# Backlit code keypad for door intercoms

**Who and why**
Flats, offices and gates need entry without a key. Our modular intercom panels lack a code lock. Installers want one self-contained stainless keypad that fills one bay.

**Use**
- Twelve keys in three columns and four rows; codes of 4 to 8 digits
- Blue light round every key; separate green and red status lights
- Three changeover outputs, 3 A at 24 V; inputs for two exit buttons

**Feel**
- Key centres at least 15 mm apart; each key at least 10 mm square
- A clear click at 1.5 to 3.5 N, with 1 to 2 mm of travel
- Key tilt under 5°

**Fit (fixed by the frame)**
- Face 103 × 120 mm, entered from behind
- The frame's lip and gasket bear on the outer 5 mm of the face
- Holding ledges on both long sides, 27.3 mm from top and bottom, in line with the face's sides; their fronts lie 11 mm behind the face
- Final clamps press forward on the module's border, 13.2 mm behind the face
- At most 35 mm deep behind the face, wires excluded

**Installation**
- Stays in the bay unaided until clamped; each holding point frees by hand with under 10 N
- Wires connect from behind; three lock suppressors and the standby brightness are set by hand, with nothing opened
- Nothing can be undone from the front

**Conditions**
- Outdoors in sun, rain and frost, −10 to +50 °C
- Mounted front IP65 and IK07; the back box shelters the rear
- A 150 N push on the face or any key
- 12 to 24 V, AC or DC; at most 20 mA in standby and 80 mA with one output and all lights on, r.m.s. on AC
- At most 300 g

**Business**
- 20,000 a year; middle-priced, with a face that looks solid
- We assemble and test in house. Regular suppliers cover machining, sheet metal, casting, plastics, rubber, finishing and electronics.

**Design reasoning**

## What the bay and the visitor ask

Depths are measured back from the front of the face. The frame fixes the outline, the ledges at 11 mm and the clamped border at 13.2 mm. Three load cases follow:

- 150 N on one key or on the face, carried to the clamps.
- The module's own weight, about 2.3 N, held before clamping.
- Rain and frost round twelve moving keys.

The 300 g limit rules out much solid metal.

## A solid look within 300 g

| Choice | Option | At the brief's limits | Verdict |
|---|---|---|---|
| Face | 2 mm flat 316 plate | (103 × 120 − 2,590 mm² of openings) × 2 × 0.008 g/mm³ = 156 g | Half the mass limit |
| | Drawn 0.6 mm 316 sheet | About 12,000 mm² × 0.6 × 0.008 = 58 g | Chosen |
| Keys | Solid 316 | 11.6² × 7.7 mm × 0.008 × 12 = 99 g | Too heavy |
| | Touch sensing | No travel | No click |
| | 0.4 mm steel caps on plastic bodies | About 0.8 g of steel each | Chosen |
| Chassis | Zinc casting | About 28 cm³ × 6.7 = 188 g at 2 mm walls | Too heavy |
| | Moulded polycarbonate | 28 × 1.2 = 34 g | Chosen |
| Hold in frame | Moulded snap finger, 2 mm thick, 9 mm long | Strain 1.5 × 2 × 1 / 9² = 3.7% for a 1 mm catch | Too much for repeated use |
| | Hardened steel strap | Its foot flexes as well as its leg | Chosen |

The faceplate's skirt ends at 5.7 mm, just before the clips spread outwards. A 1 mm foam seal bonds it to the carrier. The carrier's solid rim, with its back at 13.2 mm, takes the clamps.

## Twelve moving keys and one seal

A seal round each key would add friction and twelve leak paths. Instead water may enter a well behind the keys, and one silicone mat closes the back of that well. The mat's only holes are outside its edge bead. The bead is 1.5 mm high and squeezed 0.4 mm, or 27%, against the carrier's unbroken wall.

The well must drain. An outlet to the rear would bypass the frame's gasket, and slots in the plain face would show. So the light collar is set back 2.3 mm under the two outer keys of the bottom row. This leaves two outlets of about 6 × 1.6 mm in existing key openings, 21 mm inside the face's edge. Some water, under 1 cm³, stays below their lip, 0.5 mm under the lowest moving part.

## The key stroke

The caps are 11.6 mm square and stand 1.2 mm proud. They slide in sleeves 6.4 mm long with 0.16 to 0.19 mm of clearance a side at rest. Tilt is about 3° at rest and 4.3° at full stroke, where less of the key is guided.

Each rubber dome is preloaded 0.4 mm, which holds the key's flange against the guide. The carbon pill closes the contact after 0.8 mm, with the cap still 0.4 mm proud. The remaining 0.7 mm squeezes a crown 5.6 mm tall by an eighth, so a tilted key can still close. Four feet then land on the mat's base at 1.5 mm. The click is estimated at 2.2 N, or up to 2.8 N off centre.

The guide is staked to the carrier and stands 0.2 mm clear of the faceplate. The domes' constant push therefore never peels the face seal.

## Carrying 150 N to the frame

A hollow post of the rear cover stands behind every key. At the board its section is 13.9 mm², so 150 N gives 11 MPa in ABS, which yields at about 40 MPa. Ribs lead on to four screw towers, level with the top and bottom rows. Behind the two upper rows the dish cuts the ribs from 13.2 to 5.7 mm deep; their bending there isn't worked out.

With an outer top key pressed, the nearer tower takes up to 57/76 of the load, or 113 N. Its screw has 5 mm of thread in the carrier: 113 / (π × 2.5 × 5) = 2.9 MPa in shear.

## Light and wiring

Two blue lamps stand behind opposite corners of each sleeve, which carries their light to a border about 1.2 mm wide. Two frosted windows pipe the status lights forward.

Thirteen terminals serve three changeover contacts (9), the supply (2) and two exit inputs (2). A plug lets the installer wire in the hand. The cover steps down 8.2 mm at its ends and top, with over 15 mm at each end for finger and thumb. Long-handled jumpers stand in a dish and set the four options.

A step-down converter is to make 5 V, because a linear regulator on 24 V would waste 19/24 of the power. The coated board is to have its lamps, their resistors and the key contacts in front and the rest behind. These electronic parts aren't in the model yet.

## Pieces at 20,000 a year

| Piece | Count | Material and process | What the process asks |
|---|---|---|---|
| Faceplate | 1 | 0.6 mm 316; blank, draw, trim, pierce, brush, passivate | Inside bottom radius 1.2 mm; openings pierced after the draw |
| Face seal | 1 | Double-sided acrylic foam tape; die-cut | Strips over 3 mm wide |
| Carrier | 1 | Polycarbonate; moulded, painted silver | 2 mm walls, draft, notches open along the pull |
| Frame clip | 4 | 0.4 mm 420 strip; formed soft, then hardened, tumbled and passivated | Inside bends 1.5 thicknesses |
| Key guide | 1 | Blue diffusing polycarbonate; moulded | Draft in the bores; drains open along the pull |
| Status window | 2 | Frosted polycarbonate; moulded | Parting line behind the shoulder |
| Key cap | 12 | 0.4 mm brushed 316; cupped, trimmed, slotted, passivated | Generous corners |
| Key body | 12 | Clear polycarbonate; moulded into the cap | Cored from the back |
| Key mat | 1 | Silicone; compression moulded with the pills | 0.5 mm webs |
| Circuit board | 1 | 1.6 mm glass epoxy; gold contacts, conformal coat | No leads under the mat |
| Rear cover | 1 | ABS; moulded | All openings along the pull |

The polycarbonate is UV-stabilised. Bought parts are the pills, terminal socket and plug, jumpers with headers, electronic parts and six 2.5 × 8 mm thread-forming screws.

## Building from the face backwards

1. Stake the clips and guide to the carrier.
2. Lay the seal and windows in the faceplate and press it onto the carrier.
3. Drop in the keys from behind, then the mat.
4. Fix the board with two screws.
5. Fix the cover with four screws through the board.
6. Push on the jumpers and plug, then test.

No screw faces the visitor.

## Check against the brief

| Target | Verdict |
|---|---|
| Face 103 × 120 mm; frame interfaces | Outline and 13.2 mm rim met. Clip noses stand 1 mm beyond each side, 27.3 mm from the ends and 0.1 mm ahead of the ledges; the tolerances of foam and bends have to be worked out against that gap |
| Depth 35 mm | Met: 30.8 mm over the plug |
| Mass 300 g | Met by estimate: 230 g |
| Key spacing and size | Met: 19 × 16.5 mm pitch, 11.6 mm caps |
| Travel; tilt | Travel met: 1.5 mm. Tilt is 4.3° as drawn, but 0.06 mm more play across the key makes it 5°; tolerances of bore and cap have to be set to suit |
| Click 1.5 to 3.5 N | To be tested |
| Key and status lights | Guide, windows and lamp pockets drawn; lamps still to be added, then evenness to be tested |
| Codes; 3 A outputs; exit inputs | Terminals drawn; circuit and code program still to be added, then function and heating to be tested |
| Supply current | DC to be tested: about 13 mA dimmed and 64 mA in use. **Missed on AC**: about 160 mA r.m.s. at 12 V in use, from half-wave rectification; in the same ratio, standby takes over 30 mA. A plain bridge would still take about 160 / √2 = 113 mA in use. Before release a full-wave input has to be worked out that keeps within 20 mA in standby and 80 mA in use, with exit inputs to suit. Its power factor must be at least 13 / 20 = 0.65 in standby and 64 / 80 = 0.8 in use, and higher still to cover its own losses. The model doesn't have this circuit |
| Holds unaided; frees under 10 N | To be tested: about 5 N a clip |
| Rear wiring and settings; nothing undone from the front | Met |
| 150 N push | Not shown: post and screw stresses are low, but the ribs have to be worked out, and the key stop made firmer or the lamps moved clear; whole module to be tested |
| IP65, IK07, sun, −10 to +50 °C | To be tested in the clamped frame |
| Middle price; 20,000 a year | Processes suit the volume; not costed |

Of these weak spots I accept only the first; the others stay open:

- The bonded face and staked clips can't be replaced, so a damaged module is changed whole.
- The drains may hold extra water by capillarity on a dry face. They need a spray and frost test, and wider outlets if keys freeze.
- The inner key stop is soft: 150 N on feet of 38 mm² is 3.9 MPa on silicone with a modulus of about 2.5 MPa. The 0.4 mm feet sink in fully, and the flange presses on the mat over the lamps. Before release the stop must be made firmer or the lamps moved clear.
- The clip's 1 mm outer bend radius takes up its whole catch, so the ledge bears at the edge of the round, and a hard pull can spring the module out before it is clamped. Its weight can't: even with 0.3 mm of side play and no friction, a clip pushed in 0.35 mm at 5 N/mm meets the ledge on a 41° slope and holds 5 × 0.35 / tan 41° = 2 N, against 2.3 / 4 = 0.6 N. The wires' pull has yet to be worked out; if it is too much, the catch must be deeper.

design.py (build123d, millimetres) builds the pieces and their assembly, and ends with product, the parts list, where each made piece names the folder of its shop programs. Its other words: bodies: what moves as one, the first standing still; joins: how the copies of a body hold; joints: a tree, each at 0 in the pose drawn; flexible: thin and springy; stops: copies that meet at the end of a range; order: each copy with the way it comes from, and how far; show: about six seconds of the product at work; stands: false if it is held, hung or bolted down; mounted: what a wall, door or bench holds; set: formed after fitting; bends: pressed aside as the other moves; part_of: the larger machine; yearly: how many are made in a year; spec: the ratings, loads, sizes and flows of such a product.

FILE: design.py
"""Backlit twelve-key code lock module for one bay of a door intercom frame."""
from math import cos, radians, sin, tan

from build123d import *


# Pieces are drawn face down: y is up, and z is the depth behind the face.
DRAFT, FINE_DRAFT, SHUT_DRAFT, ROOT_R = 1, 0.5, 3, 0.5
STANDING, HANGING = (Align.CENTER, Align.CENTER, Align.MIN), (Align.CENTER, Align.CENTER, Align.MAX)

# Faceplate; its outline fits the frame's standard 103 x 120 bay
WIDTH, HEIGHT, CORNER_R = 103, 120, 3
SHEET, SKIRT, EDGE_R = 0.6, 5.7, 1.8
COLUMNS, ROWS, PITCH_X, PITCH_Y, TOP_ROW = 3, 4, 19, 16.5, 18
OPENING, OPENING_R = 14.8, 3
WINDOW_W, WINDOW_H, WINDOW_R, WINDOW_Y = 8.5, 3.2, 0.8, 34
FIELD_Y = TOP_ROW - (ROWS - 1) * PITCH_Y / 2
KEYS = [((1 - column) * PITCH_X, TOP_ROW - row * PITCH_Y) for row in range(ROWS) for column in range(COLUMNS)]
WINDOWS = [(PITCH_X, WINDOW_Y), (-PITCH_X, WINDOW_Y)]

# Keys; the legends are lettering and are left off, so all twelve are alike
CAP, CAP_R, CAP_EDGE_R, CAP_SHEET, PROUD = 11.6, 2, 1.2, 0.4, 1.2
CAP_HIGH, CAP_TRIM, LUG_W, LUG_H, LUG_R, LUG_Z = 4.2, 0.1, 4, 1, 0.3, 2.7
STROKE, KEY_PLAY = 1.5, 0.22
KEY_WALL, KEY_RIB, HUB, FLANGE, FLANGE_T, STOP_W, STOP_T, STOP_X = 1.2, 1.1, 3, 13.8, 1.1, 6, 1.6, 5.75
CROWN_SOCKET, CROWN_IN = 7.4, 3.5

# Key guide and status windows
RECESS, BREAK, PLAY = 0.1, 0.25, 0.2
COLLAR = OPENING - 2 * PLAY
SLEEVE_W, GUIDE_Z = (COLUMNS - 1) * PITCH_X + COLLAR, SHEET + PLAY
GUIDE_W, GUIDE_H, GUIDE_R, GUIDE_EDGE_T, SEAT_Z, GUIDE_DEEP = 62.4, 66.4, 2.4, 1.1, 2.4, 6.5
GUIDE_PEGS = [(x, FIELD_Y + y) for x in (-28.7, 28.7) for y in (-20, 24)]  # uneven, so that the guide fits only with its drains down
DRAIN_W, DRAIN_XS = 6, (-PITCH_X, PITCH_X)  # outlets of the key well in two blue borders
SHOULDER_W, SHOULDER_H, SHOULDER_T, SEAT_PLAY, PIPE_END = 13, 7.4, 1, 0.4, 8

# Face seal and carrier. The back of the rim is a solid shoulder: the frame clamps it, and it takes pushes and blows
SEAL_W, SEAL_H, SEAL_T = WIDTH - 4, HEIGHT - 4, 1
CARRIER_INSET, RIM_Z, RIM_T = 0.8, 12, 1.2
WALL = 2
FRONT = SHEET + SEAL_T
FLOOR = FRONT + WALL
CARRIER_W, CARRIER_H = WIDTH - 2 * CARRIER_INSET, HEIGHT - 2 * CARRIER_INSET
SIDE_X = CARRIER_W / 2 - (RIM_Z - FRONT) * tan(radians(DRAFT))
SEAT_W, SEAT_H, THROAT_W, LEDGE_Z = GUIDE_W + 2 * SEAT_PLAY, GUIDE_H + 2 * SEAT_PLAY, SLEEVE_W + 2 * SEAT_PLAY, SEAT_Z + WALL
WELL_W, WELL_H, WELL_R, WELL_WALL = 60.8, 67.8, 2.4, 2.2
NOTCH_W, NOTCH_Z, NOTCH_R, SLOT_W = 8.3, 7.4, 0.9, 5.7
FLAT_W, FLAT_DEEP, FLAT_END = 15, 0.2, 11.5
VENT_W, VENT_DEEP, VENT_PITCH, VENT_END = 1.3, 0.5, 7, 9

# Frame clips, drawn free as they lie behind the frame's ledge. They hold the module in its bay until the frame is clamped;
# each stands CATCH over the ledge, and about 5 N on its tail frees it, before its knee meets the cover
CLIP_W, CLIP_T, CLIP_BEND_R, CLIP_Y, LEG_X, ARM_X, KNEE_X = 5.3, 0.4, 0.6, 32.7, 50.3, 50.2, 50.8
CATCH, RAMP, STEP_Z, TAIL_Z, TAIL, TAIL_L = 1, 30, 10.7, 17, 30, 3
HEEL, HEEL_GAP = 6, 0.2
FOOT_END, PEG_D, PEG_HOLE, PEG_XS, STAKE_D, STAKE_T = 35.5, 2, 2.2, (39, 43), 3.4, 0.4
CLIPS = [Location((0, y, 0), (0, 0, turn)) for turn in (0, 180) for y in (CLIP_Y, -CLIP_Y)]

# Board and key mat. The mat is drawn free: its bead stands SQUEEZE into the carrier, its crowns stand PRELOAD into the keys
# and hold them forward, and each pill, which moves with its crown, meets the board's contact OVERTRAVEL before the end of the stroke
BOARD_W, BOARD_H, BOARD_T, BOARD_R, BOARD_Z = 88, 106, 1.6, 2, 11
BOARD_BACK = BOARD_Z + BOARD_T
MAT_T, MAT_MARGIN, BEAD_W, BEAD_HIGH, SQUEEZE = 1.5, 2.2, 1.2, 1.5, 0.4
MAT_Z = BOARD_Z - MAT_T
LAND_Z = MAT_Z - BEAD_HIGH + SQUEEZE
CROWN_R, DOME_R, WEB, PRELOAD, OVERTRAVEL, PILL_D, PILL_T = 3.2, 4.7, 0.5, 0.4, 0.7, 4, 0.5
PILL_Z = BOARD_Z - (PRELOAD + STROKE - OVERTRAVEL) - PILL_T
BREATHER_D, BREATHER = 1, (PITCH_X / 2, FIELD_Y - PITCH_Y / 2)
CHANNEL_W, CHANNEL_DEEP, POCKET_W, POCKET_H, POCKET_DEEP = 1.5, 0.4, 6.6, 2.4, 0.9
# Two lamps a key stand straight behind opposite corners of its collar, each with its resistor beside it
LAMP_OFF, RESISTOR_OFF = 5.9, 3.2
LAMPS = [Location((x, y, 0), turn) * Pos(LAMP_OFF, LAMP_OFF) for x, y in KEYS for turn in (0, 180)]
PIN_D, PIN_HOLE, EAR_L, EAR_W, REST_D = 2.1, 2.3, 9.5, 5.5, 3
PINS = [(side * 35.5, FIELD_Y + side * 12) for side in (1, -1)]
RESTS = [(x, y) for x in (-38, 38) for y in (-48, 48)]

# Screws: two hold the board, and four more go through cover and board together
SCREW_D, SCREW_L, SCREW_HEAD_D, SCREW_HEAD_T = 2.5, 8, 4.75, 2.1
BOSS_D, PILOT_D, PILOT_FLOOR, CLEAR_D = 5.3, 2.15, 1.4, 2.9
BOARD_SCREWS = [(0, FIELD_Y + y) for y in (-40.5, 40.5)]
COVER_SCREWS = [(x, y) for x in (-38, 38) for y in (TOP_ROW, 2 * FIELD_Y - TOP_ROW)]

# Plug-in screw terminals of the standard 3.81 pitch, whose wires leave straight to the back, and jumpers on 2.54 pitch
WAYS, WAY_PITCH, TERMINAL_Y, WIRE_HOLE = 13, 3.81, 49, 2.6
SOCKET_H, SOCKET_HIGH, SOCKET_WALL, SOCKET_TOP = 7.25, 9.2, 0.7, TERMINAL_Y + 3
PLUG_W, PLUG_H, PLUG_HIGH, PLUG_IN, GRIP = WAYS * WAY_PITCH, 11.1, 9, 6.5, 0.04
PLUG_Z = BOARD_BACK + SOCKET_HIGH
HEADER_PITCH, HEADER_HIGH, HEADER_PIN, JUMPER_HIGH, HANDLE_HIGH, HANDLE_T = 2.54, 3.5, 0.64, 6, 7.5, 1
JUMPER_Y, JUMPER_PITCH = TOP_ROW - PITCH_Y / 2, 16.5
HEADERS = [((n - 1.5) * JUMPER_PITCH, JUMPER_Y) for n in range(4)]
SOUNDER = (-29, -44)

# Rear cover; it seats on the back of the board alone, and its mouth stays clear of the carrier
DEPTH, COVER_W, COVER_H, COVER_R, COVER_EDGE_R = 30, 95.4, 111, 3, 2.2
COVER_Z, COVER_WALL, TOWER_D, TOWER_BORE, TOWER_FLOOR = LEDGE_Z + WALL + 0.5, 1.8, 9.2, 6.4, 1.4
POST_D, POST_BORE, RIB_T, RIB_DEEP = 5.5, 3.1, 1.4, 13.2
DISH_W, DISH_H, DISH_DEEP, HATCH_W, HATCH_H, PLUG_PLAY, SOUND_D, SOUND_PITCH = 60, 29, 7.5, 8.6, 3.6, 0.6, 2, 4
NICHE_Y, FINGER_ROOM = 42.5, 16


def at(depth):
    """The plane at this depth, facing the back."""
    return Plane.XY.offset(depth)


def ahead(depth):
    """The plane at this depth, facing the front."""
    return Plane((0, 0, depth), x_dir=(-1, 0, 0), z_dir=(0, 0, -1))


def roots(builder, depth):
    """The edges where bosses and ribs meet the floor at this depth."""
    floor = builder.faces().filter_by(Plane.XY).filter_by_position(Axis.Z, depth - 0.01, depth + 0.01).sort_by(SortBy.AREA)[-1]
    return [edge for wire in floor.inner_wires() for edge in wire.edges()]


def make_tray(width, height, corner_r, edge_r, deep):
    """The solid that a drawn cup encloses, with its bottom on z = 0."""
    with BuildPart() as tray:
        with BuildSketch():
            RectangleRounded(width, height, corner_r)
        extrude(amount=deep)
        fillet(tray.edges().group_by(Axis.Z)[0], edge_r)
    return tray.part


def make_faceplate():
    with BuildPart() as plate:
        add(make_tray(WIDTH, HEIGHT, CORNER_R, EDGE_R, SKIRT))
        offset(amount=-SHEET, openings=plate.faces().sort_by(Axis.Z)[-1])
        with BuildSketch():
            with Locations(KEYS):
                RectangleRounded(OPENING, OPENING, OPENING_R)
            with Locations(WINDOWS):
                RectangleRounded(WINDOW_W, WINDOW_H, WINDOW_R)
        extrude(amount=SHEET, mode=Mode.SUBTRACT)
    return plate.part


def make_face_seal():  # closed-cell tape that seals by its adhesive on both faces, not by squeeze
    with BuildPart() as seal:
        with BuildSketch() as outline:
            Rectangle(SEAL_W, SEAL_H)
            with Locations(CLIPS), Locations((WIDTH / 2, 0)):
                Rectangle(WIDTH - 2 * FOOT_END, NOTCH_W, mode=Mode.SUBTRACT)
            fillet(outline.vertices(), NOTCH_R)
            with Locations((0, FIELD_Y)):
                RectangleRounded(SEAT_W, SEAT_H, GUIDE_R, mode=Mode.SUBTRACT)
            with Locations(WINDOWS):
                RectangleRounded(WINDOW_W + 2 * PLAY, WINDOW_H + 2 * PLAY, WINDOW_R, mode=Mode.SUBTRACT)
        extrude(amount=SEAL_T)
    return seal.part


def make_notch():
    """The room for one clip in the carrier's side wall: a slot that widens to a relief notch."""
    lean, back = tan(radians(SHUT_DRAFT)), RIM_Z + RIM_T
    half = [(SLOT_W / 2, FRONT), (SLOT_W / 2 + lean * (NOTCH_Z - FRONT), NOTCH_Z),
            (NOTCH_W / 2, NOTCH_Z), (NOTCH_W / 2 + lean * (back - NOTCH_Z), back)]
    with BuildPart() as notch:
        with BuildSketch(Plane.YZ.offset(SIDE_X - WALL - PLAY)) as outline:
            Polygon(*half, *[(-y, z) for y, z in reversed(half)], align=None)
            fillet([v for v in outline.vertices() if abs(abs(v.X) - NOTCH_W / 2) < 0.01], NOTCH_R)
        extrude(amount=2 * WALL)
    return notch.part


def make_peg(grip, staked):
    """A peg that stands forward through a piece of this thickness, with or without its staked head"""
    with BuildPart() as peg:
        Cylinder(PEG_D / 2, grip if staked else grip + STAKE_T * (STAKE_D / PEG_D) ** 2, align=HANGING)
        if staked:
            with Locations((0, 0, -grip)):
                Cylinder(STAKE_D / 2, STAKE_T, align=HANGING)
    return peg.part


def make_carrier(staked=True):
    with BuildPart() as carrier:
        # Tray with a beaded rim
        with BuildSketch(at(RIM_Z)):
            RectangleRounded(WIDTH, HEIGHT, CORNER_R)
        extrude(amount=RIM_T)
        fillet(carrier.edges().filter_by(Plane.XY), RIM_T / 3)
        with BuildSketch(ahead(RIM_Z)):
            RectangleRounded(CARRIER_W, CARRIER_H, CORNER_R - CARRIER_INSET)
        extrude(amount=RIM_Z - FRONT, taper=DRAFT)
        with BuildSketch(ahead(RIM_Z + RIM_T)):
            RectangleRounded(CARRIER_W - 2 * WALL, CARRIER_H - 2 * WALL, WALL / 2)
        extrude(amount=RIM_Z + RIM_T - FLOOR, taper=DRAFT, mode=Mode.SUBTRACT)
        fillet(carrier.edges(Select.LAST).group_by(Axis.Z)[0], ROOT_R)
        # Screw bosses, rests for the board's corners, and pins that locate mat and board
        with BuildSketch(at(FLOOR)):
            with Locations(BOARD_SCREWS + COVER_SCREWS):
                Circle(BOSS_D / 2)
            with Locations(RESTS):
                Circle(REST_D / 2)
        extrude(amount=BOARD_Z - FLOOR, taper=FINE_DRAFT)
        with BuildSketch(at(FLOOR)), Locations(PINS):
            Circle(PIN_D / 2)
        extrude(amount=BOARD_BACK - FLOOR, taper=FINE_DRAFT)
        # Well for the keys, open only to the front; its unbroken wall ends in the land that the mat seals on
        with BuildSketch(at(FLOOR)), Locations((0, FIELD_Y)):
            RectangleRounded(WELL_W + 2 * WELL_WALL, WELL_H + 2 * WELL_WALL, WELL_R + WELL_WALL)
        extrude(amount=LAND_Z - FLOOR, taper=DRAFT)
        fillet(carrier.edges(Select.LAST).group_by(Axis.Z)[0], ROOT_R)
        # The well narrows to a throat between two ledges, on whose fronts the key guide seats
        with BuildSketch(ahead(LAND_Z)), Locations((0, FIELD_Y)):
            RectangleRounded(WELL_W, WELL_H, WELL_R)
        extrude(amount=LAND_Z - LEDGE_Z, taper=FINE_DRAFT, mode=Mode.SUBTRACT)
        for width, front, back in ((SEAT_W, FRONT, SEAT_Z), (THROAT_W, SEAT_Z, LEDGE_Z)):
            with BuildSketch(at(front)), Locations((0, FIELD_Y)):
                RectangleRounded(width, SEAT_H, GUIDE_R)
            extrude(amount=back - front, mode=Mode.SUBTRACT)
        # Pilot holes for the screws
        with BuildSketch(ahead(BOARD_Z)), Locations(BOARD_SCREWS + COVER_SCREWS):
            Circle(PILOT_D / 2)
        extrude(amount=BOARD_Z - FRONT - PILOT_FLOOR, taper=FINE_DRAFT, mode=Mode.SUBTRACT)
        # Flats and notches at the clips, and two vent grooves under each side of the skirt
        with BuildSketch(at(FRONT)):
            with Locations(CLIPS), Locations((SIDE_X - FLAT_DEEP, 0)):
                Rectangle(WALL, FLAT_W, align=(Align.MIN, Align.CENTER))
        extrude(amount=FLAT_END - FRONT, taper=DRAFT, mode=Mode.SUBTRACT)
        with Locations(CLIPS):
            add(make_notch(), mode=Mode.SUBTRACT)
        for side in (1, -1):
            with BuildSketch(Plane.YZ.offset(side * (SIDE_X - VENT_DEEP))):
                with GridLocations(VENT_PITCH, 0, 2, 1):
                    SlotOverall(2 * VENT_END, VENT_W, rotation=90)
            extrude(amount=side * WALL, mode=Mode.SUBTRACT)
        # Seats for the windows
        with BuildSketch(at(FRONT)), Locations(WINDOWS):
            RectangleRounded(SHOULDER_W + 2 * SEAT_PLAY, SHOULDER_H + 2 * SEAT_PLAY, WINDOW_R)
        extrude(amount=SHOULDER_T, mode=Mode.SUBTRACT)
        with BuildSketch(at(FRONT)), Locations(WINDOWS):
            RectangleRounded(WINDOW_W + 2 * PLAY, WINDOW_H + 2 * PLAY, WINDOW_R)
        extrude(amount=WALL, mode=Mode.SUBTRACT)
        # Pegs, heat-staked over the clips' feet and the key guide's edges; a plain one keeps each clip from turning
        with Locations(CLIPS), Locations((PEG_XS[0], 0, FRONT)):
            add(make_peg(CLIP_T, staked))
        with Locations(CLIPS), Locations((PEG_XS[1], 0, FRONT)):
            Cylinder(PEG_D / 2, CLIP_T + STAKE_T, align=HANGING)
        with Locations(at(SEAT_Z)), Locations(GUIDE_PEGS):
            add(make_peg(GUIDE_EDGE_T, staked))
    return carrier.part


def clip_corners():
    """The corners (x, z) of the clip's middle line: foot, heel, root, ramp, nose, step, knee, tail."""
    foot, radius = FRONT - CLIP_T / 2, CLIP_BEND_R + CLIP_T / 2
    heel = SHEET + HEEL_GAP + CLIP_T / 2 + radius * (1 - tan(radians(45 + HEEL / 2)))
    nose = WIDTH / 2 + CATCH - CLIP_T / 2 + radius * (tan(radians(45 + RAMP / 2)) - 1)
    return [(FOOT_END, foot), (LEG_X - (foot - heel) / tan(radians(HEEL)), foot), (LEG_X, heel),
            (LEG_X, STEP_Z - (nose - LEG_X) / tan(radians(RAMP))), (nose, STEP_Z), (ARM_X, STEP_Z), (KNEE_X, TAIL_Z),
            (KNEE_X + TAIL_L * sin(radians(TAIL)), TAIL_Z + TAIL_L * cos(radians(TAIL)))]


def make_frame_clip():  # a plain strap with one square step, formed soft and then hardened
    with BuildPart() as clip:
        with BuildSketch(Plane.XZ):
            with BuildLine():
                FilletPolyline(clip_corners(), radius=CLIP_BEND_R + CLIP_T / 2)
            trace(line_width=CLIP_T)
        extrude(amount=CLIP_W / 2, both=True)
        with Locations([(x, 0, FRONT) for x in PEG_XS]):
            Cylinder(PEG_HOLE / 2, CLIP_T, align=HANGING, mode=Mode.SUBTRACT)
    return clip.part


def make_status_window():
    with BuildPart() as window:
        with BuildSketch(ahead(FRONT)):
            RectangleRounded(WINDOW_W - 2 * PLAY, WINDOW_H - 2 * PLAY, WINDOW_R - PLAY)
        extrude(amount=FRONT - RECESS, taper=DRAFT)
        chamfer(window.edges().group_by(Axis.Z)[0], BREAK)
        # Shoulder and light pipe
        with BuildSketch(at(FRONT)):
            RectangleRounded(SHOULDER_W, SHOULDER_H, WINDOW_R)
        extrude(amount=SHOULDER_T)
        with BuildSketch(at(FRONT + SHOULDER_T)):
            RectangleRounded(WINDOW_W - 2 * PLAY, WINDOW_H - 2 * PLAY, WINDOW_R - PLAY)
        extrude(amount=PIPE_END - FRONT - SHOULDER_T, taper=DRAFT)
    return window.part


def make_drains():
    """The well drains out through the face, inside the frame's gasket: under two keys of the bottom row the collar is set back"""
    with BuildPart() as drains:
        with BuildSketch(ahead(SEAT_Z)), Locations([(x, KEYS[-1][1] - CAP / 2) for x in DRAIN_XS]):
            Rectangle(DRAIN_W, OPENING - CAP, align=(Align.CENTER, Align.MAX))
        extrude(amount=SEAT_Z, taper=-SHUT_DRAFT)
    return drains.part


def make_key_guide():  # staked to the carrier and clear of the faceplate, so that the keys' springs don't pull on the face seal
    with BuildPart() as guide:
        with BuildSketch(at(GUIDE_Z)), Locations(KEYS):
            RectangleRounded(COLLAR, COLLAR, OPENING_R - PLAY)
        extrude(amount=RECESS - GUIDE_Z)
        chamfer(guide.edges().group_by(Axis.Z)[0], BREAK)
        # Plate, with thinner edges that leave room for the stakes' heads
        with BuildSketch(at(SEAT_Z)), Locations((0, FIELD_Y)):
            RectangleRounded(THROAT_W, GUIDE_H, GUIDE_R)
        extrude(amount=GUIDE_Z - SEAT_Z)
        with BuildSketch(at(SEAT_Z)):
            with Locations((0, FIELD_Y)):
                RectangleRounded(GUIDE_W, GUIDE_H, GUIDE_R)
            with Locations(GUIDE_PEGS):
                Circle(PEG_HOLE / 2, mode=Mode.SUBTRACT)
        extrude(amount=-GUIDE_EDGE_T)
        # The sleeves of a row are joined into a beam; they guide the keys and pipe the lamps' light to the collars
        with BuildSketch(at(SEAT_Z)), Locations((0, FIELD_Y)), GridLocations(0, PITCH_Y, 1, ROWS):
            RectangleRounded(SLEEVE_W, COLLAR, OPENING_R - PLAY)
        extrude(amount=GUIDE_DEEP - SEAT_Z, taper=FINE_DRAFT)
        with BuildSketch(ahead(GUIDE_DEEP)), Locations((0, FIELD_Y)), GridLocations(PITCH_X, PITCH_Y, COLUMNS - 1, ROWS):
            RectangleRounded(PITCH_X - COLLAR, CAP + 2 * KEY_PLAY, ROOT_R)
        extrude(amount=GUIDE_DEEP - SEAT_Z, taper=FINE_DRAFT, mode=Mode.SUBTRACT)
        with BuildSketch(ahead(GUIDE_DEEP)), Locations(KEYS):
            RectangleRounded(CAP + 2 * KEY_PLAY, CAP + 2 * KEY_PLAY, CAP_R + KEY_PLAY)
        extrude(amount=GUIDE_DEEP - RECESS, taper=FINE_DRAFT, mode=Mode.SUBTRACT)
        add(make_drains(), mode=Mode.SUBTRACT)
    return guide.part


def make_lugs():
    """Four slots in the cap's skirt, which the key body fills and so locks the cap on"""
    with BuildPart() as lugs:
        for plane in (Plane.XZ, Plane.YZ):
            with BuildSketch(plane), Locations((0, LUG_Z)):
                RectangleRounded(LUG_W, LUG_H, LUG_R)
            extrude(amount=CAP / 2, both=True)
    return lugs.part


def make_key_cap(high=CAP_HIGH):
    with BuildPart() as cap:
        add(make_tray(CAP, CAP, CAP_R, CAP_EDGE_R, high))
        offset(amount=-CAP_SHEET, openings=cap.faces().sort_by(Axis.Z)[-1])
        add(make_lugs(), mode=Mode.SUBTRACT)
    return cap.part

def make_key_body():  # moulded into its cap, with room for a rim that is trimmed CAP_TRIM long
    top, neck, back, head = CAP_SHEET - PROUD, CAP_HIGH + CAP_TRIM - PROUD, GUIDE_DEEP + FLANGE_T, CAP - 2 * CAP_SHEET
    pocket = (head - 2 * KEY_WALL - KEY_RIB) / 2
    with BuildPart() as body:
        with Locations(at(top)):
            add(make_tray(head, head, CAP_R - CAP_SHEET, CAP_EDGE_R - CAP_SHEET, neck - top))
        with Locations(at(-PROUD)):
            add(make_lugs())
        with BuildSketch(at(neck)):
            RectangleRounded(CAP, CAP, CAP_R)
        extrude(amount=GUIDE_DEEP - neck, taper=-FINE_DRAFT)
        with BuildSketch(at(GUIDE_DEEP)):
            RectangleRounded(FLANGE, FLANGE, CAP_R)
        extrude(amount=FLANGE_T)
        # Four feet land on the mat's base at the end of the stroke, clear of the lamps; a tilted key still closes first
        with BuildSketch(at(back)), PolarLocations(STOP_X, 4):
            RectangleRounded(STOP_T, STOP_W, LUG_R)
        extrude(amount=MAT_Z - STROKE - back)
        # Cored from the back; the mat's crown stands in a socket and bears on a cross and its hub
        with BuildSketch(at(back)) as cores:
            with GridLocations(pocket + KEY_RIB, pocket + KEY_RIB, 2, 2):
                Rectangle(pocket, pocket)
            Rectangle(HUB, HUB, rotation=45, mode=Mode.SUBTRACT)
            fillet(cores.vertices(), ROOT_R)
        extrude(amount=back - top - KEY_WALL, dir=(0, 0, -1), taper=FINE_DRAFT, mode=Mode.SUBTRACT)
        with BuildSketch(ahead(back)):
            Circle(CROWN_SOCKET / 2)
        extrude(amount=CROWN_IN, taper=DRAFT, mode=Mode.SUBTRACT)
    return body.part

def make_key_mat():  # 50 Shore A; each conical web buckles at about 2.2 N and returns its key with about 1.3 N
    # The crowns are tall, so that the overtravel squeezes them by only an eighth
    crown, web_top, lift = GUIDE_DEEP + FLANGE_T - CROWN_IN - PRELOAD, MAT_Z - (DOME_R - CROWN_R), WEB / cos(radians(45))
    stem = PILL_D / 2 + 0.3
    with BuildPart() as dome:
        with BuildSketch(Plane.XZ):
            Polygon((0, crown), (CROWN_R, crown), (CROWN_R, web_top), (DOME_R, MAT_Z), (DOME_R, MAT_Z + lift),
                    (CROWN_R, web_top + lift), (stem, web_top + lift), (stem, PILL_Z), (0, PILL_Z), align=None)
        revolve(axis=Axis.Z)
    with BuildPart() as mat:
        # Sealing bead and base
        with BuildSketch(at(MAT_Z)), Locations((0, FIELD_Y)):
            for grow, mode in ((WELL_WALL + BEAD_W, Mode.ADD), (WELL_WALL - BEAD_W, Mode.SUBTRACT)):
                RectangleRounded(WELL_W + grow, WELL_H + grow, WELL_R + grow / 2, mode=mode)
        extrude(amount=-BEAD_HIGH)
        chamfer(mat.edges().group_by(Axis.Z)[0], BEAD_W / 3)
        with BuildSketch(at(MAT_Z)):
            with Locations((0, FIELD_Y)):
                RectangleRounded(WELL_W + 2 * MAT_MARGIN, WELL_H + 2 * MAT_MARGIN, WELL_R + MAT_MARGIN)
            with Locations(PINS):
                SlotOverall(EAR_L, EAR_W)
                Circle(PIN_HOLE / 2, mode=Mode.SUBTRACT)
            with Locations(KEYS):
                Circle(DOME_R, mode=Mode.SUBTRACT)
        extrude(amount=MAT_T)
        with Locations(KEYS):
            add(dome.part)
        # Pockets for the lamps, and channels that lead the air from every dome to the board's breather; the mat works either way up
        with BuildSketch(at(BOARD_Z)), Locations(LAMPS), Locations((RESISTOR_OFF / 2, 0)):
            RectangleRounded(POCKET_W, POCKET_H, ROOT_R)
        extrude(amount=-POCKET_DEEP, mode=Mode.SUBTRACT)
        with BuildSketch(at(BOARD_Z)):
            with Locations((0, FIELD_Y)), GridLocations(PITCH_X, 0, COLUMNS, 1):
                Rectangle(CHANNEL_W, (ROWS - 1) * PITCH_Y)
            with Locations((0, FIELD_Y)), GridLocations(0, PITCH_Y, 1, 2):
                Rectangle((COLUMNS - 1) * PITCH_X, CHANNEL_W)
        extrude(amount=-CHANNEL_DEEP, mode=Mode.SUBTRACT)
    return mat.part


def make_contact_pill():
    with BuildPart() as pill:
        Cylinder(PILL_D / 2, PILL_T, align=STANDING)
    return pill.part


def make_circuit_board():
    with BuildPart() as board:
        with BuildSketch():
            RectangleRounded(BOARD_W, BOARD_H, BOARD_R)
            with Locations(BOARD_SCREWS + COVER_SCREWS):
                Circle(CLEAR_D / 2, mode=Mode.SUBTRACT)
            with Locations(PINS):
                Circle(PIN_HOLE / 2, mode=Mode.SUBTRACT)
            with Locations(BREATHER):
                Circle(BREATHER_D / 2, mode=Mode.SUBTRACT)
        extrude(amount=BOARD_T)
    return board.part


def make_cover_blank(inset=0):
    """The solid that the cover encloses, or with an inset the room inside it."""
    with BuildPart() as blank:
        with BuildSketch(at(COVER_Z)):
            RectangleRounded(COVER_W - 2 * inset, COVER_H - 2 * inset, COVER_R - inset)
        extrude(amount=DEPTH - inset - COVER_Z, taper=DRAFT)
        fillet(blank.edges().group_by(Axis.Z)[-1], COVER_EDGE_R - inset)
        # A dish gives finger and thumb room at the jumpers' handles
        with BuildSketch(ahead(DEPTH)), Locations((0, JUMPER_Y)):
            RectangleRounded(DISH_W + 2 * inset, DISH_H + 2 * inset, COVER_R + inset)
        extrude(amount=DISH_DEEP + inset, taper=DRAFT, mode=Mode.SUBTRACT)
        fillet(blank.edges(Select.LAST).group_by(Axis.Z)[0], ROOT_R + inset)
        # Above the dish the back steps down to the socket, so that finger and thumb take the plug by its ends
        with BuildPart(mode=Mode.SUBTRACT) as niche:
            with BuildSketch(ahead(DEPTH)), Locations((0, NICHE_Y - inset)):
                RectangleRounded(PLUG_W + 2 * (FINGER_ROOM + inset), COVER_H / 2, COVER_R + inset, align=(Align.CENTER, Align.MIN))
            extrude(amount=DEPTH - PLUG_Z + inset, taper=SHUT_DRAFT)
            fillet(niche.edges().group_by(Axis.Z)[0], ROOT_R + inset)
    return blank.part


def make_rear_cover():
    inside, blank = DEPTH - COVER_WALL, make_cover_blank()
    with BuildPart() as cover:
        # A post backs the board behind every key, and a grid of ribs carries a blow from it to the screw towers
        with BuildSketch(ahead(inside)), Locations((0, FIELD_Y)), GridLocations(0, PITCH_Y, 1, ROWS):
            Rectangle(COVER_W, RIB_T)
        extrude(amount=RIB_DEEP, taper=FINE_DRAFT)
        with BuildSketch(ahead(inside)), Locations((0, JUMPER_Y + DISH_H / 2 + COVER_WALL / 2)), GridLocations(PITCH_X, 0, COLUMNS, 1):
            Rectangle(RIB_T, DISH_H / 2 + COVER_WALL / 2 + JUMPER_Y - KEYS[-1][1], align=(Align.CENTER, Align.MAX))
        extrude(amount=RIB_DEEP, taper=FINE_DRAFT)
        for places, d, taper in ((COVER_SCREWS, TOWER_D, DRAFT), (KEYS, POST_D, FINE_DRAFT)):
            with BuildSketch(ahead(inside)), Locations(places):
                Circle(d / 2)
            extrude(amount=inside - BOARD_BACK, taper=taper)
        with BuildSketch(at(BOARD_BACK)), Locations(KEYS):
            Circle(POST_BORE / 2)
        extrude(amount=inside - BOARD_BACK, taper=FINE_DRAFT, mode=Mode.SUBTRACT)
        add(blank, mode=Mode.INTERSECT)
        # Shell; its top wall roofs the board against drips
        add(blank - make_cover_blank(COVER_WALL))
        # Screw wells
        with BuildSketch(ahead(DEPTH)), Locations(COVER_SCREWS):
            Circle(TOWER_BORE / 2)
        extrude(amount=DEPTH - BOARD_BACK - TOWER_FLOOR, taper=DRAFT, mode=Mode.SUBTRACT)
        with Locations(at(BOARD_BACK)), Locations(COVER_SCREWS):
            Cylinder(CLEAR_D / 2, TOWER_FLOOR, align=STANDING, mode=Mode.SUBTRACT)
        # Window for the terminals' socket and plug, sound holes, and a hatch for each jumper
        with BuildSketch(at(PLUG_Z - COVER_WALL)), Locations((0, SOCKET_TOP - PLUG_H / 2)):
            RectangleRounded(PLUG_W + 2 * (SOCKET_WALL + PLUG_PLAY), PLUG_H + 2 * PLUG_PLAY, ROOT_R)
        extrude(amount=DEPTH - PLUG_Z + COVER_WALL, taper=-DRAFT, mode=Mode.SUBTRACT)
        with BuildSketch(at(inside)):
            with Locations(SOUNDER), GridLocations(SOUND_PITCH, SOUND_PITCH, 3, 3):
                Circle(SOUND_D / 2)
        extrude(amount=COVER_WALL, mode=Mode.SUBTRACT)
        with BuildSketch(at(inside - DISH_DEEP)), Locations(HEADERS):
            RectangleRounded(HATCH_W, HATCH_H, ROOT_R)
        extrude(amount=COVER_WALL, mode=Mode.SUBTRACT)
    return cover.part


def make_terminal_socket():
    # Its pins are left off
    with BuildPart() as socket:
        Box(PLUG_W + 2 * SOCKET_WALL, SOCKET_H, SOCKET_HIGH, align=STANDING)
        with Locations(at(SOCKET_HIGH)):
            Box(PLUG_W, SOCKET_H - 2 * SOCKET_WALL, PLUG_IN, align=HANGING, mode=Mode.SUBTRACT)
    return socket.part


def make_terminal_plug():  # it is wired in the hand and then pushed home
    # Its clamp screws are left off
    with BuildPart() as plug:
        Box(PLUG_W, SOCKET_H - 2 * SOCKET_WALL + GRIP, PLUG_IN, align=HANGING)
        with Locations((0, (SOCKET_H - PLUG_H) / 2)):
            Box(PLUG_W, PLUG_H, PLUG_HIGH, align=STANDING)
        with Locations(at(PLUG_HIGH)), GridLocations(WAY_PITCH, 0, WAYS, 1):
            Box(WIRE_HOLE, WIRE_HOLE, PLUG_IN, align=HANGING, mode=Mode.SUBTRACT)
    return plug.part


def make_jumper_header():
    # Its body and solder tails are one block
    with BuildPart() as header:
        Box(3 * HEADER_PITCH, HEADER_PITCH, HEADER_HIGH, align=STANDING)
        with GridLocations(HEADER_PITCH, 0, 3, 1):
            Box(HEADER_PIN, HEADER_PIN, HEADER_HIGH + JUMPER_HIGH, align=STANDING)
    return header.part


def make_jumper():
    with BuildPart() as jumper:
        Box(2 * HEADER_PITCH, HEADER_PITCH, JUMPER_HIGH, align=STANDING)
        with GridLocations(HEADER_PITCH, 0, 2, 1):
            Box(HEADER_PIN, HEADER_PIN - GRIP, JUMPER_HIGH, align=STANDING, mode=Mode.SUBTRACT)
        with Locations(at(JUMPER_HIGH)):
            Box(2 * HEADER_PITCH, HANDLE_T, HANDLE_HIGH, align=STANDING)
    return jumper.part


def make_screw():  # thread-forming, for plastics
    # The drive recess is left off
    with BuildPart() as screw:
        Cylinder(SCREW_HEAD_D / 2, SCREW_HEAD_T, align=STANDING)
        fillet(screw.edges().group_by(Axis.Z)[-1], SCREW_HEAD_T / 2)
        Cylinder(SCREW_D / 2, SCREW_L, align=HANGING)
    return screw.part


if __name__ == "__main__":
    upright = Plane((0, 0, HEIGHT / 2), x_dir=(-1, 0, 0), z_dir=(0, 1, 0)).location
    clip, window, cap, body = make_frame_clip(), make_status_window(), make_key_cap(), make_key_body()
    pill, header, jumper, screw = make_contact_pill(), make_jumper_header(), make_jumper(), make_screw()
    assembly = Compound(children=[
        upright * make_carrier(),  # Carrier-1
        upright * make_faceplate(),  # Faceplate-1
        upright * Pos(0, 0, SHEET) * make_face_seal(),  # Face seal-1
        *[upright * place * clip for place in CLIPS],  # Frame clip
        *[upright * Pos(x, y) * window for x, y in WINDOWS],  # Status window
        upright * make_key_guide(),  # Key guide-1
        *[upright * Pos(x, y, -PROUD) * cap for x, y in KEYS],  # Key cap
        *[upright * Pos(x, y) * body for x, y in KEYS],  # Key body
        upright * make_key_mat(),  # Key mat-1
        *[upright * Pos(x, y, PILL_Z) * pill for x, y in KEYS],  # Contact pill
        upright * Pos(0, 0, BOARD_Z) * make_circuit_board(),  # Circuit board-1
        *[upright * Pos(x, y, BOARD_BACK) * header for x, y in HEADERS],  # Jumper header
        *[upright * Pos(x - HEADER_PITCH / 2, y, BOARD_BACK + HEADER_HIGH) * jumper for x, y in HEADERS],  # Jumper
        upright * Pos(0, SOCKET_TOP - SOCKET_H / 2, BOARD_BACK) * make_terminal_socket(),  # Terminal socket-1
        upright * Pos(0, SOCKET_TOP - SOCKET_H / 2, PLUG_Z) * make_terminal_plug(),  # Terminal plug-1
        upright * make_rear_cover(),  # Rear cover-1
        *[upright * Pos(x, y, BOARD_BACK + under) * screw for places, under in ((BOARD_SCREWS, 0), (COVER_SCREWS, TOWER_FLOOR)) for x, y in places],  # Screw
    ])


def copies(piece, count, first=1):
    return [f"{piece}-{n}" for n in range(first, first + count)]


NUMBERS = range(1, len(KEYS) + 1)
AHEAD, BEHIND = [0, -1, 0], [0, 1, 0]
CODE = (1, 5, 10)
product = {
    "name": "Backlit twelve-key door access keypad",
    "yearly": 20000,
    # The PC is a UV-stabilised grade, light-diffusing in the guide, and the foam an acrylic one
    "pieces": {
        "Faceplate": {"folder": "faceplate", "material": "stainless steel 316", "finish": "brushed stainless steel"},
        "Face seal": {"folder": "face_seal", "material": "foam", "finish": "dark grey foam"},
        "Carrier": {"folder": "carrier", "material": "PC", "finish": "silver paint", "set": True},
        "Frame clip": {"folder": "frame_clip", "material": "stainless steel 420", "finish": "stainless steel", "flexible": True},
        "Status window": {"folder": "status_window", "material": "PC", "finish": "#7c88aa translucent plastic"},
        "Key guide": {"folder": "key_guide", "material": "PC", "finish": "#0a3c9c translucent plastic"},
        "Key cap": {"folder": "key_cap", "material": "stainless steel 316", "finish": "brushed stainless steel"},
        "Key body": {"folder": "key_body", "material": "PC", "finish": "clear"},
        "Key mat": {"folder": "key_mat", "material": "silicone", "finish": "translucent silicone"},
        "Circuit board": {"folder": "circuit_board", "material": "FR4", "finish": "green"},
        "Rear cover": {"folder": "rear_cover", "material": "ABS", "finish": "#dededc plastic"},
        "Contact pill": {"bought": "conductive carbon pill 4 x 0.5", "material": "silicone", "finish": "black rubber", "grams": 0.01},
        "Jumper header": {"bought": "pin header 1x3, 2.54 mm pitch, surface mount", "finish": "black plastic", "grams": 0.2},
        "Jumper": {"bought": "long-handled jumper shunt, 2.54 mm pitch", "finish": "black plastic", "grams": 0.2},
        "Terminal socket": {"bought": "vertical terminal header, 13 ways, 3.81 mm pitch, 8 A", "finish": "green plastic", "grams": 3},
        "Terminal plug": {"bought": "screw terminal plug, 13 ways, 3.81 mm pitch, 8 A", "finish": "green plastic", "grams": 9},
        "Screw": {"bought": "TAPPING 2.5x8", "finish": "stainless steel"},
    },
    "bodies": {"housing": ["Carrier-1"], **{f"key {n}": [f"Key cap-{n}", f"Key body-{n}"] for n in NUMBERS}},
    "joins": [["Faceplate-1", "Face seal-1", "glue"], ["Face seal-1", "Carrier-1", "glue"],
              *[[window, "Face seal-1", "glue"] for window in copies("Status window", 2)],
              *[["Carrier-1", piece, "stake"] for piece in [*copies("Frame clip", 4), "Key guide-1"]],
              *[[f"Key body-{n}", f"Key cap-{n}", "overmould"] for n in NUMBERS],
              *[["Key mat-1", f"Contact pill-{n}", "overmould"] for n in NUMBERS],
              *[[header, "Circuit board-1", "solder"] for header in [*copies("Jumper header", 4), "Terminal socket-1"]],
              # Plug and jumpers grip their pins with sprung contacts and pull off by hand
              ["Terminal plug-1", "Terminal socket-1", "press"],
              *[[f"Jumper-{n}", f"Jumper header-{n}", "press"] for n in range(1, 5)]],
    "joints": [{"name": f"press {n}", "type": "slide", "on": "housing", "moves": f"key {n}",
                "at": [-x, 0, HEIGHT / 2 + y], "axis": BEHIND, "range": [0, STROKE]} for n, (x, y) in zip(NUMBERS, KEYS)],
    "stops": [*[{"joint": f"press {n}", "at": 0, "between": [f"Key body-{n}", "Key guide-1"]} for n in NUMBERS],
              *[{"joint": f"press {n}", "at": STROKE, "between": [f"Key body-{n}", "Key mat-1"]} for n in NUMBERS]],
    "bends": [["Key mat-1", f"Key body-{n}"] for n in NUMBERS],
    "order": [
        {"put": [*copies("Frame clip", 4), "Key guide-1"]},
        {"put": ["Carrier-1"], "from": BEHIND, "travel": 30},
        {"group": "face", "steps": [{"put": ["Faceplate-1"]},
                                    {"put": ["Face seal-1"], "from": BEHIND, "travel": 15},
                                    {"put": copies("Status window", 2), "from": BEHIND, "travel": 15}]},
        {"put": ["@face"], "from": AHEAD, "travel": 20},
        *[step for n in NUMBERS for step in (
            {"group": f"key {n}", "steps": [{"put": [f"Key cap-{n}"]}, {"put": [f"Key body-{n}"], "from": BEHIND, "travel": 10}]},
            {"put": [f"@key {n}"], "from": BEHIND, "travel": 30})],
        # The pills are laid in the mould and come out cured to the mat
        {"group": "mat", "steps": [{"put": ["Key mat-1"]}, {"put": copies("Contact pill", 12), "from": BEHIND, "travel": 8}]},
        {"put": ["@mat"], "from": BEHIND, "travel": 30},
        {"group": "board", "steps": [{"put": ["Circuit board-1"]},
                                     {"put": [*copies("Jumper header", 4), "Terminal socket-1"], "from": BEHIND, "travel": 20}]},
        {"put": ["@board"], "from": BEHIND, "travel": 30},
        {"put": copies("Screw", 2), "from": BEHIND, "travel": 25},
        {"put": ["Rear cover-1"], "from": BEHIND, "travel": 35},
        {"put": copies("Screw", 4, first=3), "from": BEHIND, "travel": 35},
        {"put": [*copies("Jumper", 4), "Terminal plug-1"], "from": BEHIND, "travel": 25},
    ],
    "show": [{"light": True, "seconds": 1},
             *[{"move": {f"press {key}": depth}, "seconds": 0.8} for key in CODE for depth in (STROKE, 0)]],
    # The frame's clamps bear on the back of the carrier's rim and press the face's border on the frame's gasket; its ledge holds the clips
    "stands": False, "mounted": ["Carrier-1", *copies("Frame clip", 4)], "part_of": "modular door intercom panel",
    # IP65 holds only for the front, once the frame seals round it; the rear is sheltered by the back box, and the board is coated
    "spec": {"ip": 65, "size": [WIDTH + 2 * CATCH, PROUD + PLUG_Z + PLUG_HIGH, HEIGHT], "grams": 230, "celsius": [-10, 50], "use": "outdoor",
             "volts": 12,  # it takes 12 to 24 V, AC or DC
             "loads": [{"on": copy, "newtons": 150, "way": BEHIND} for copy in ("Faceplate-1", "Key cap-5")]},
}
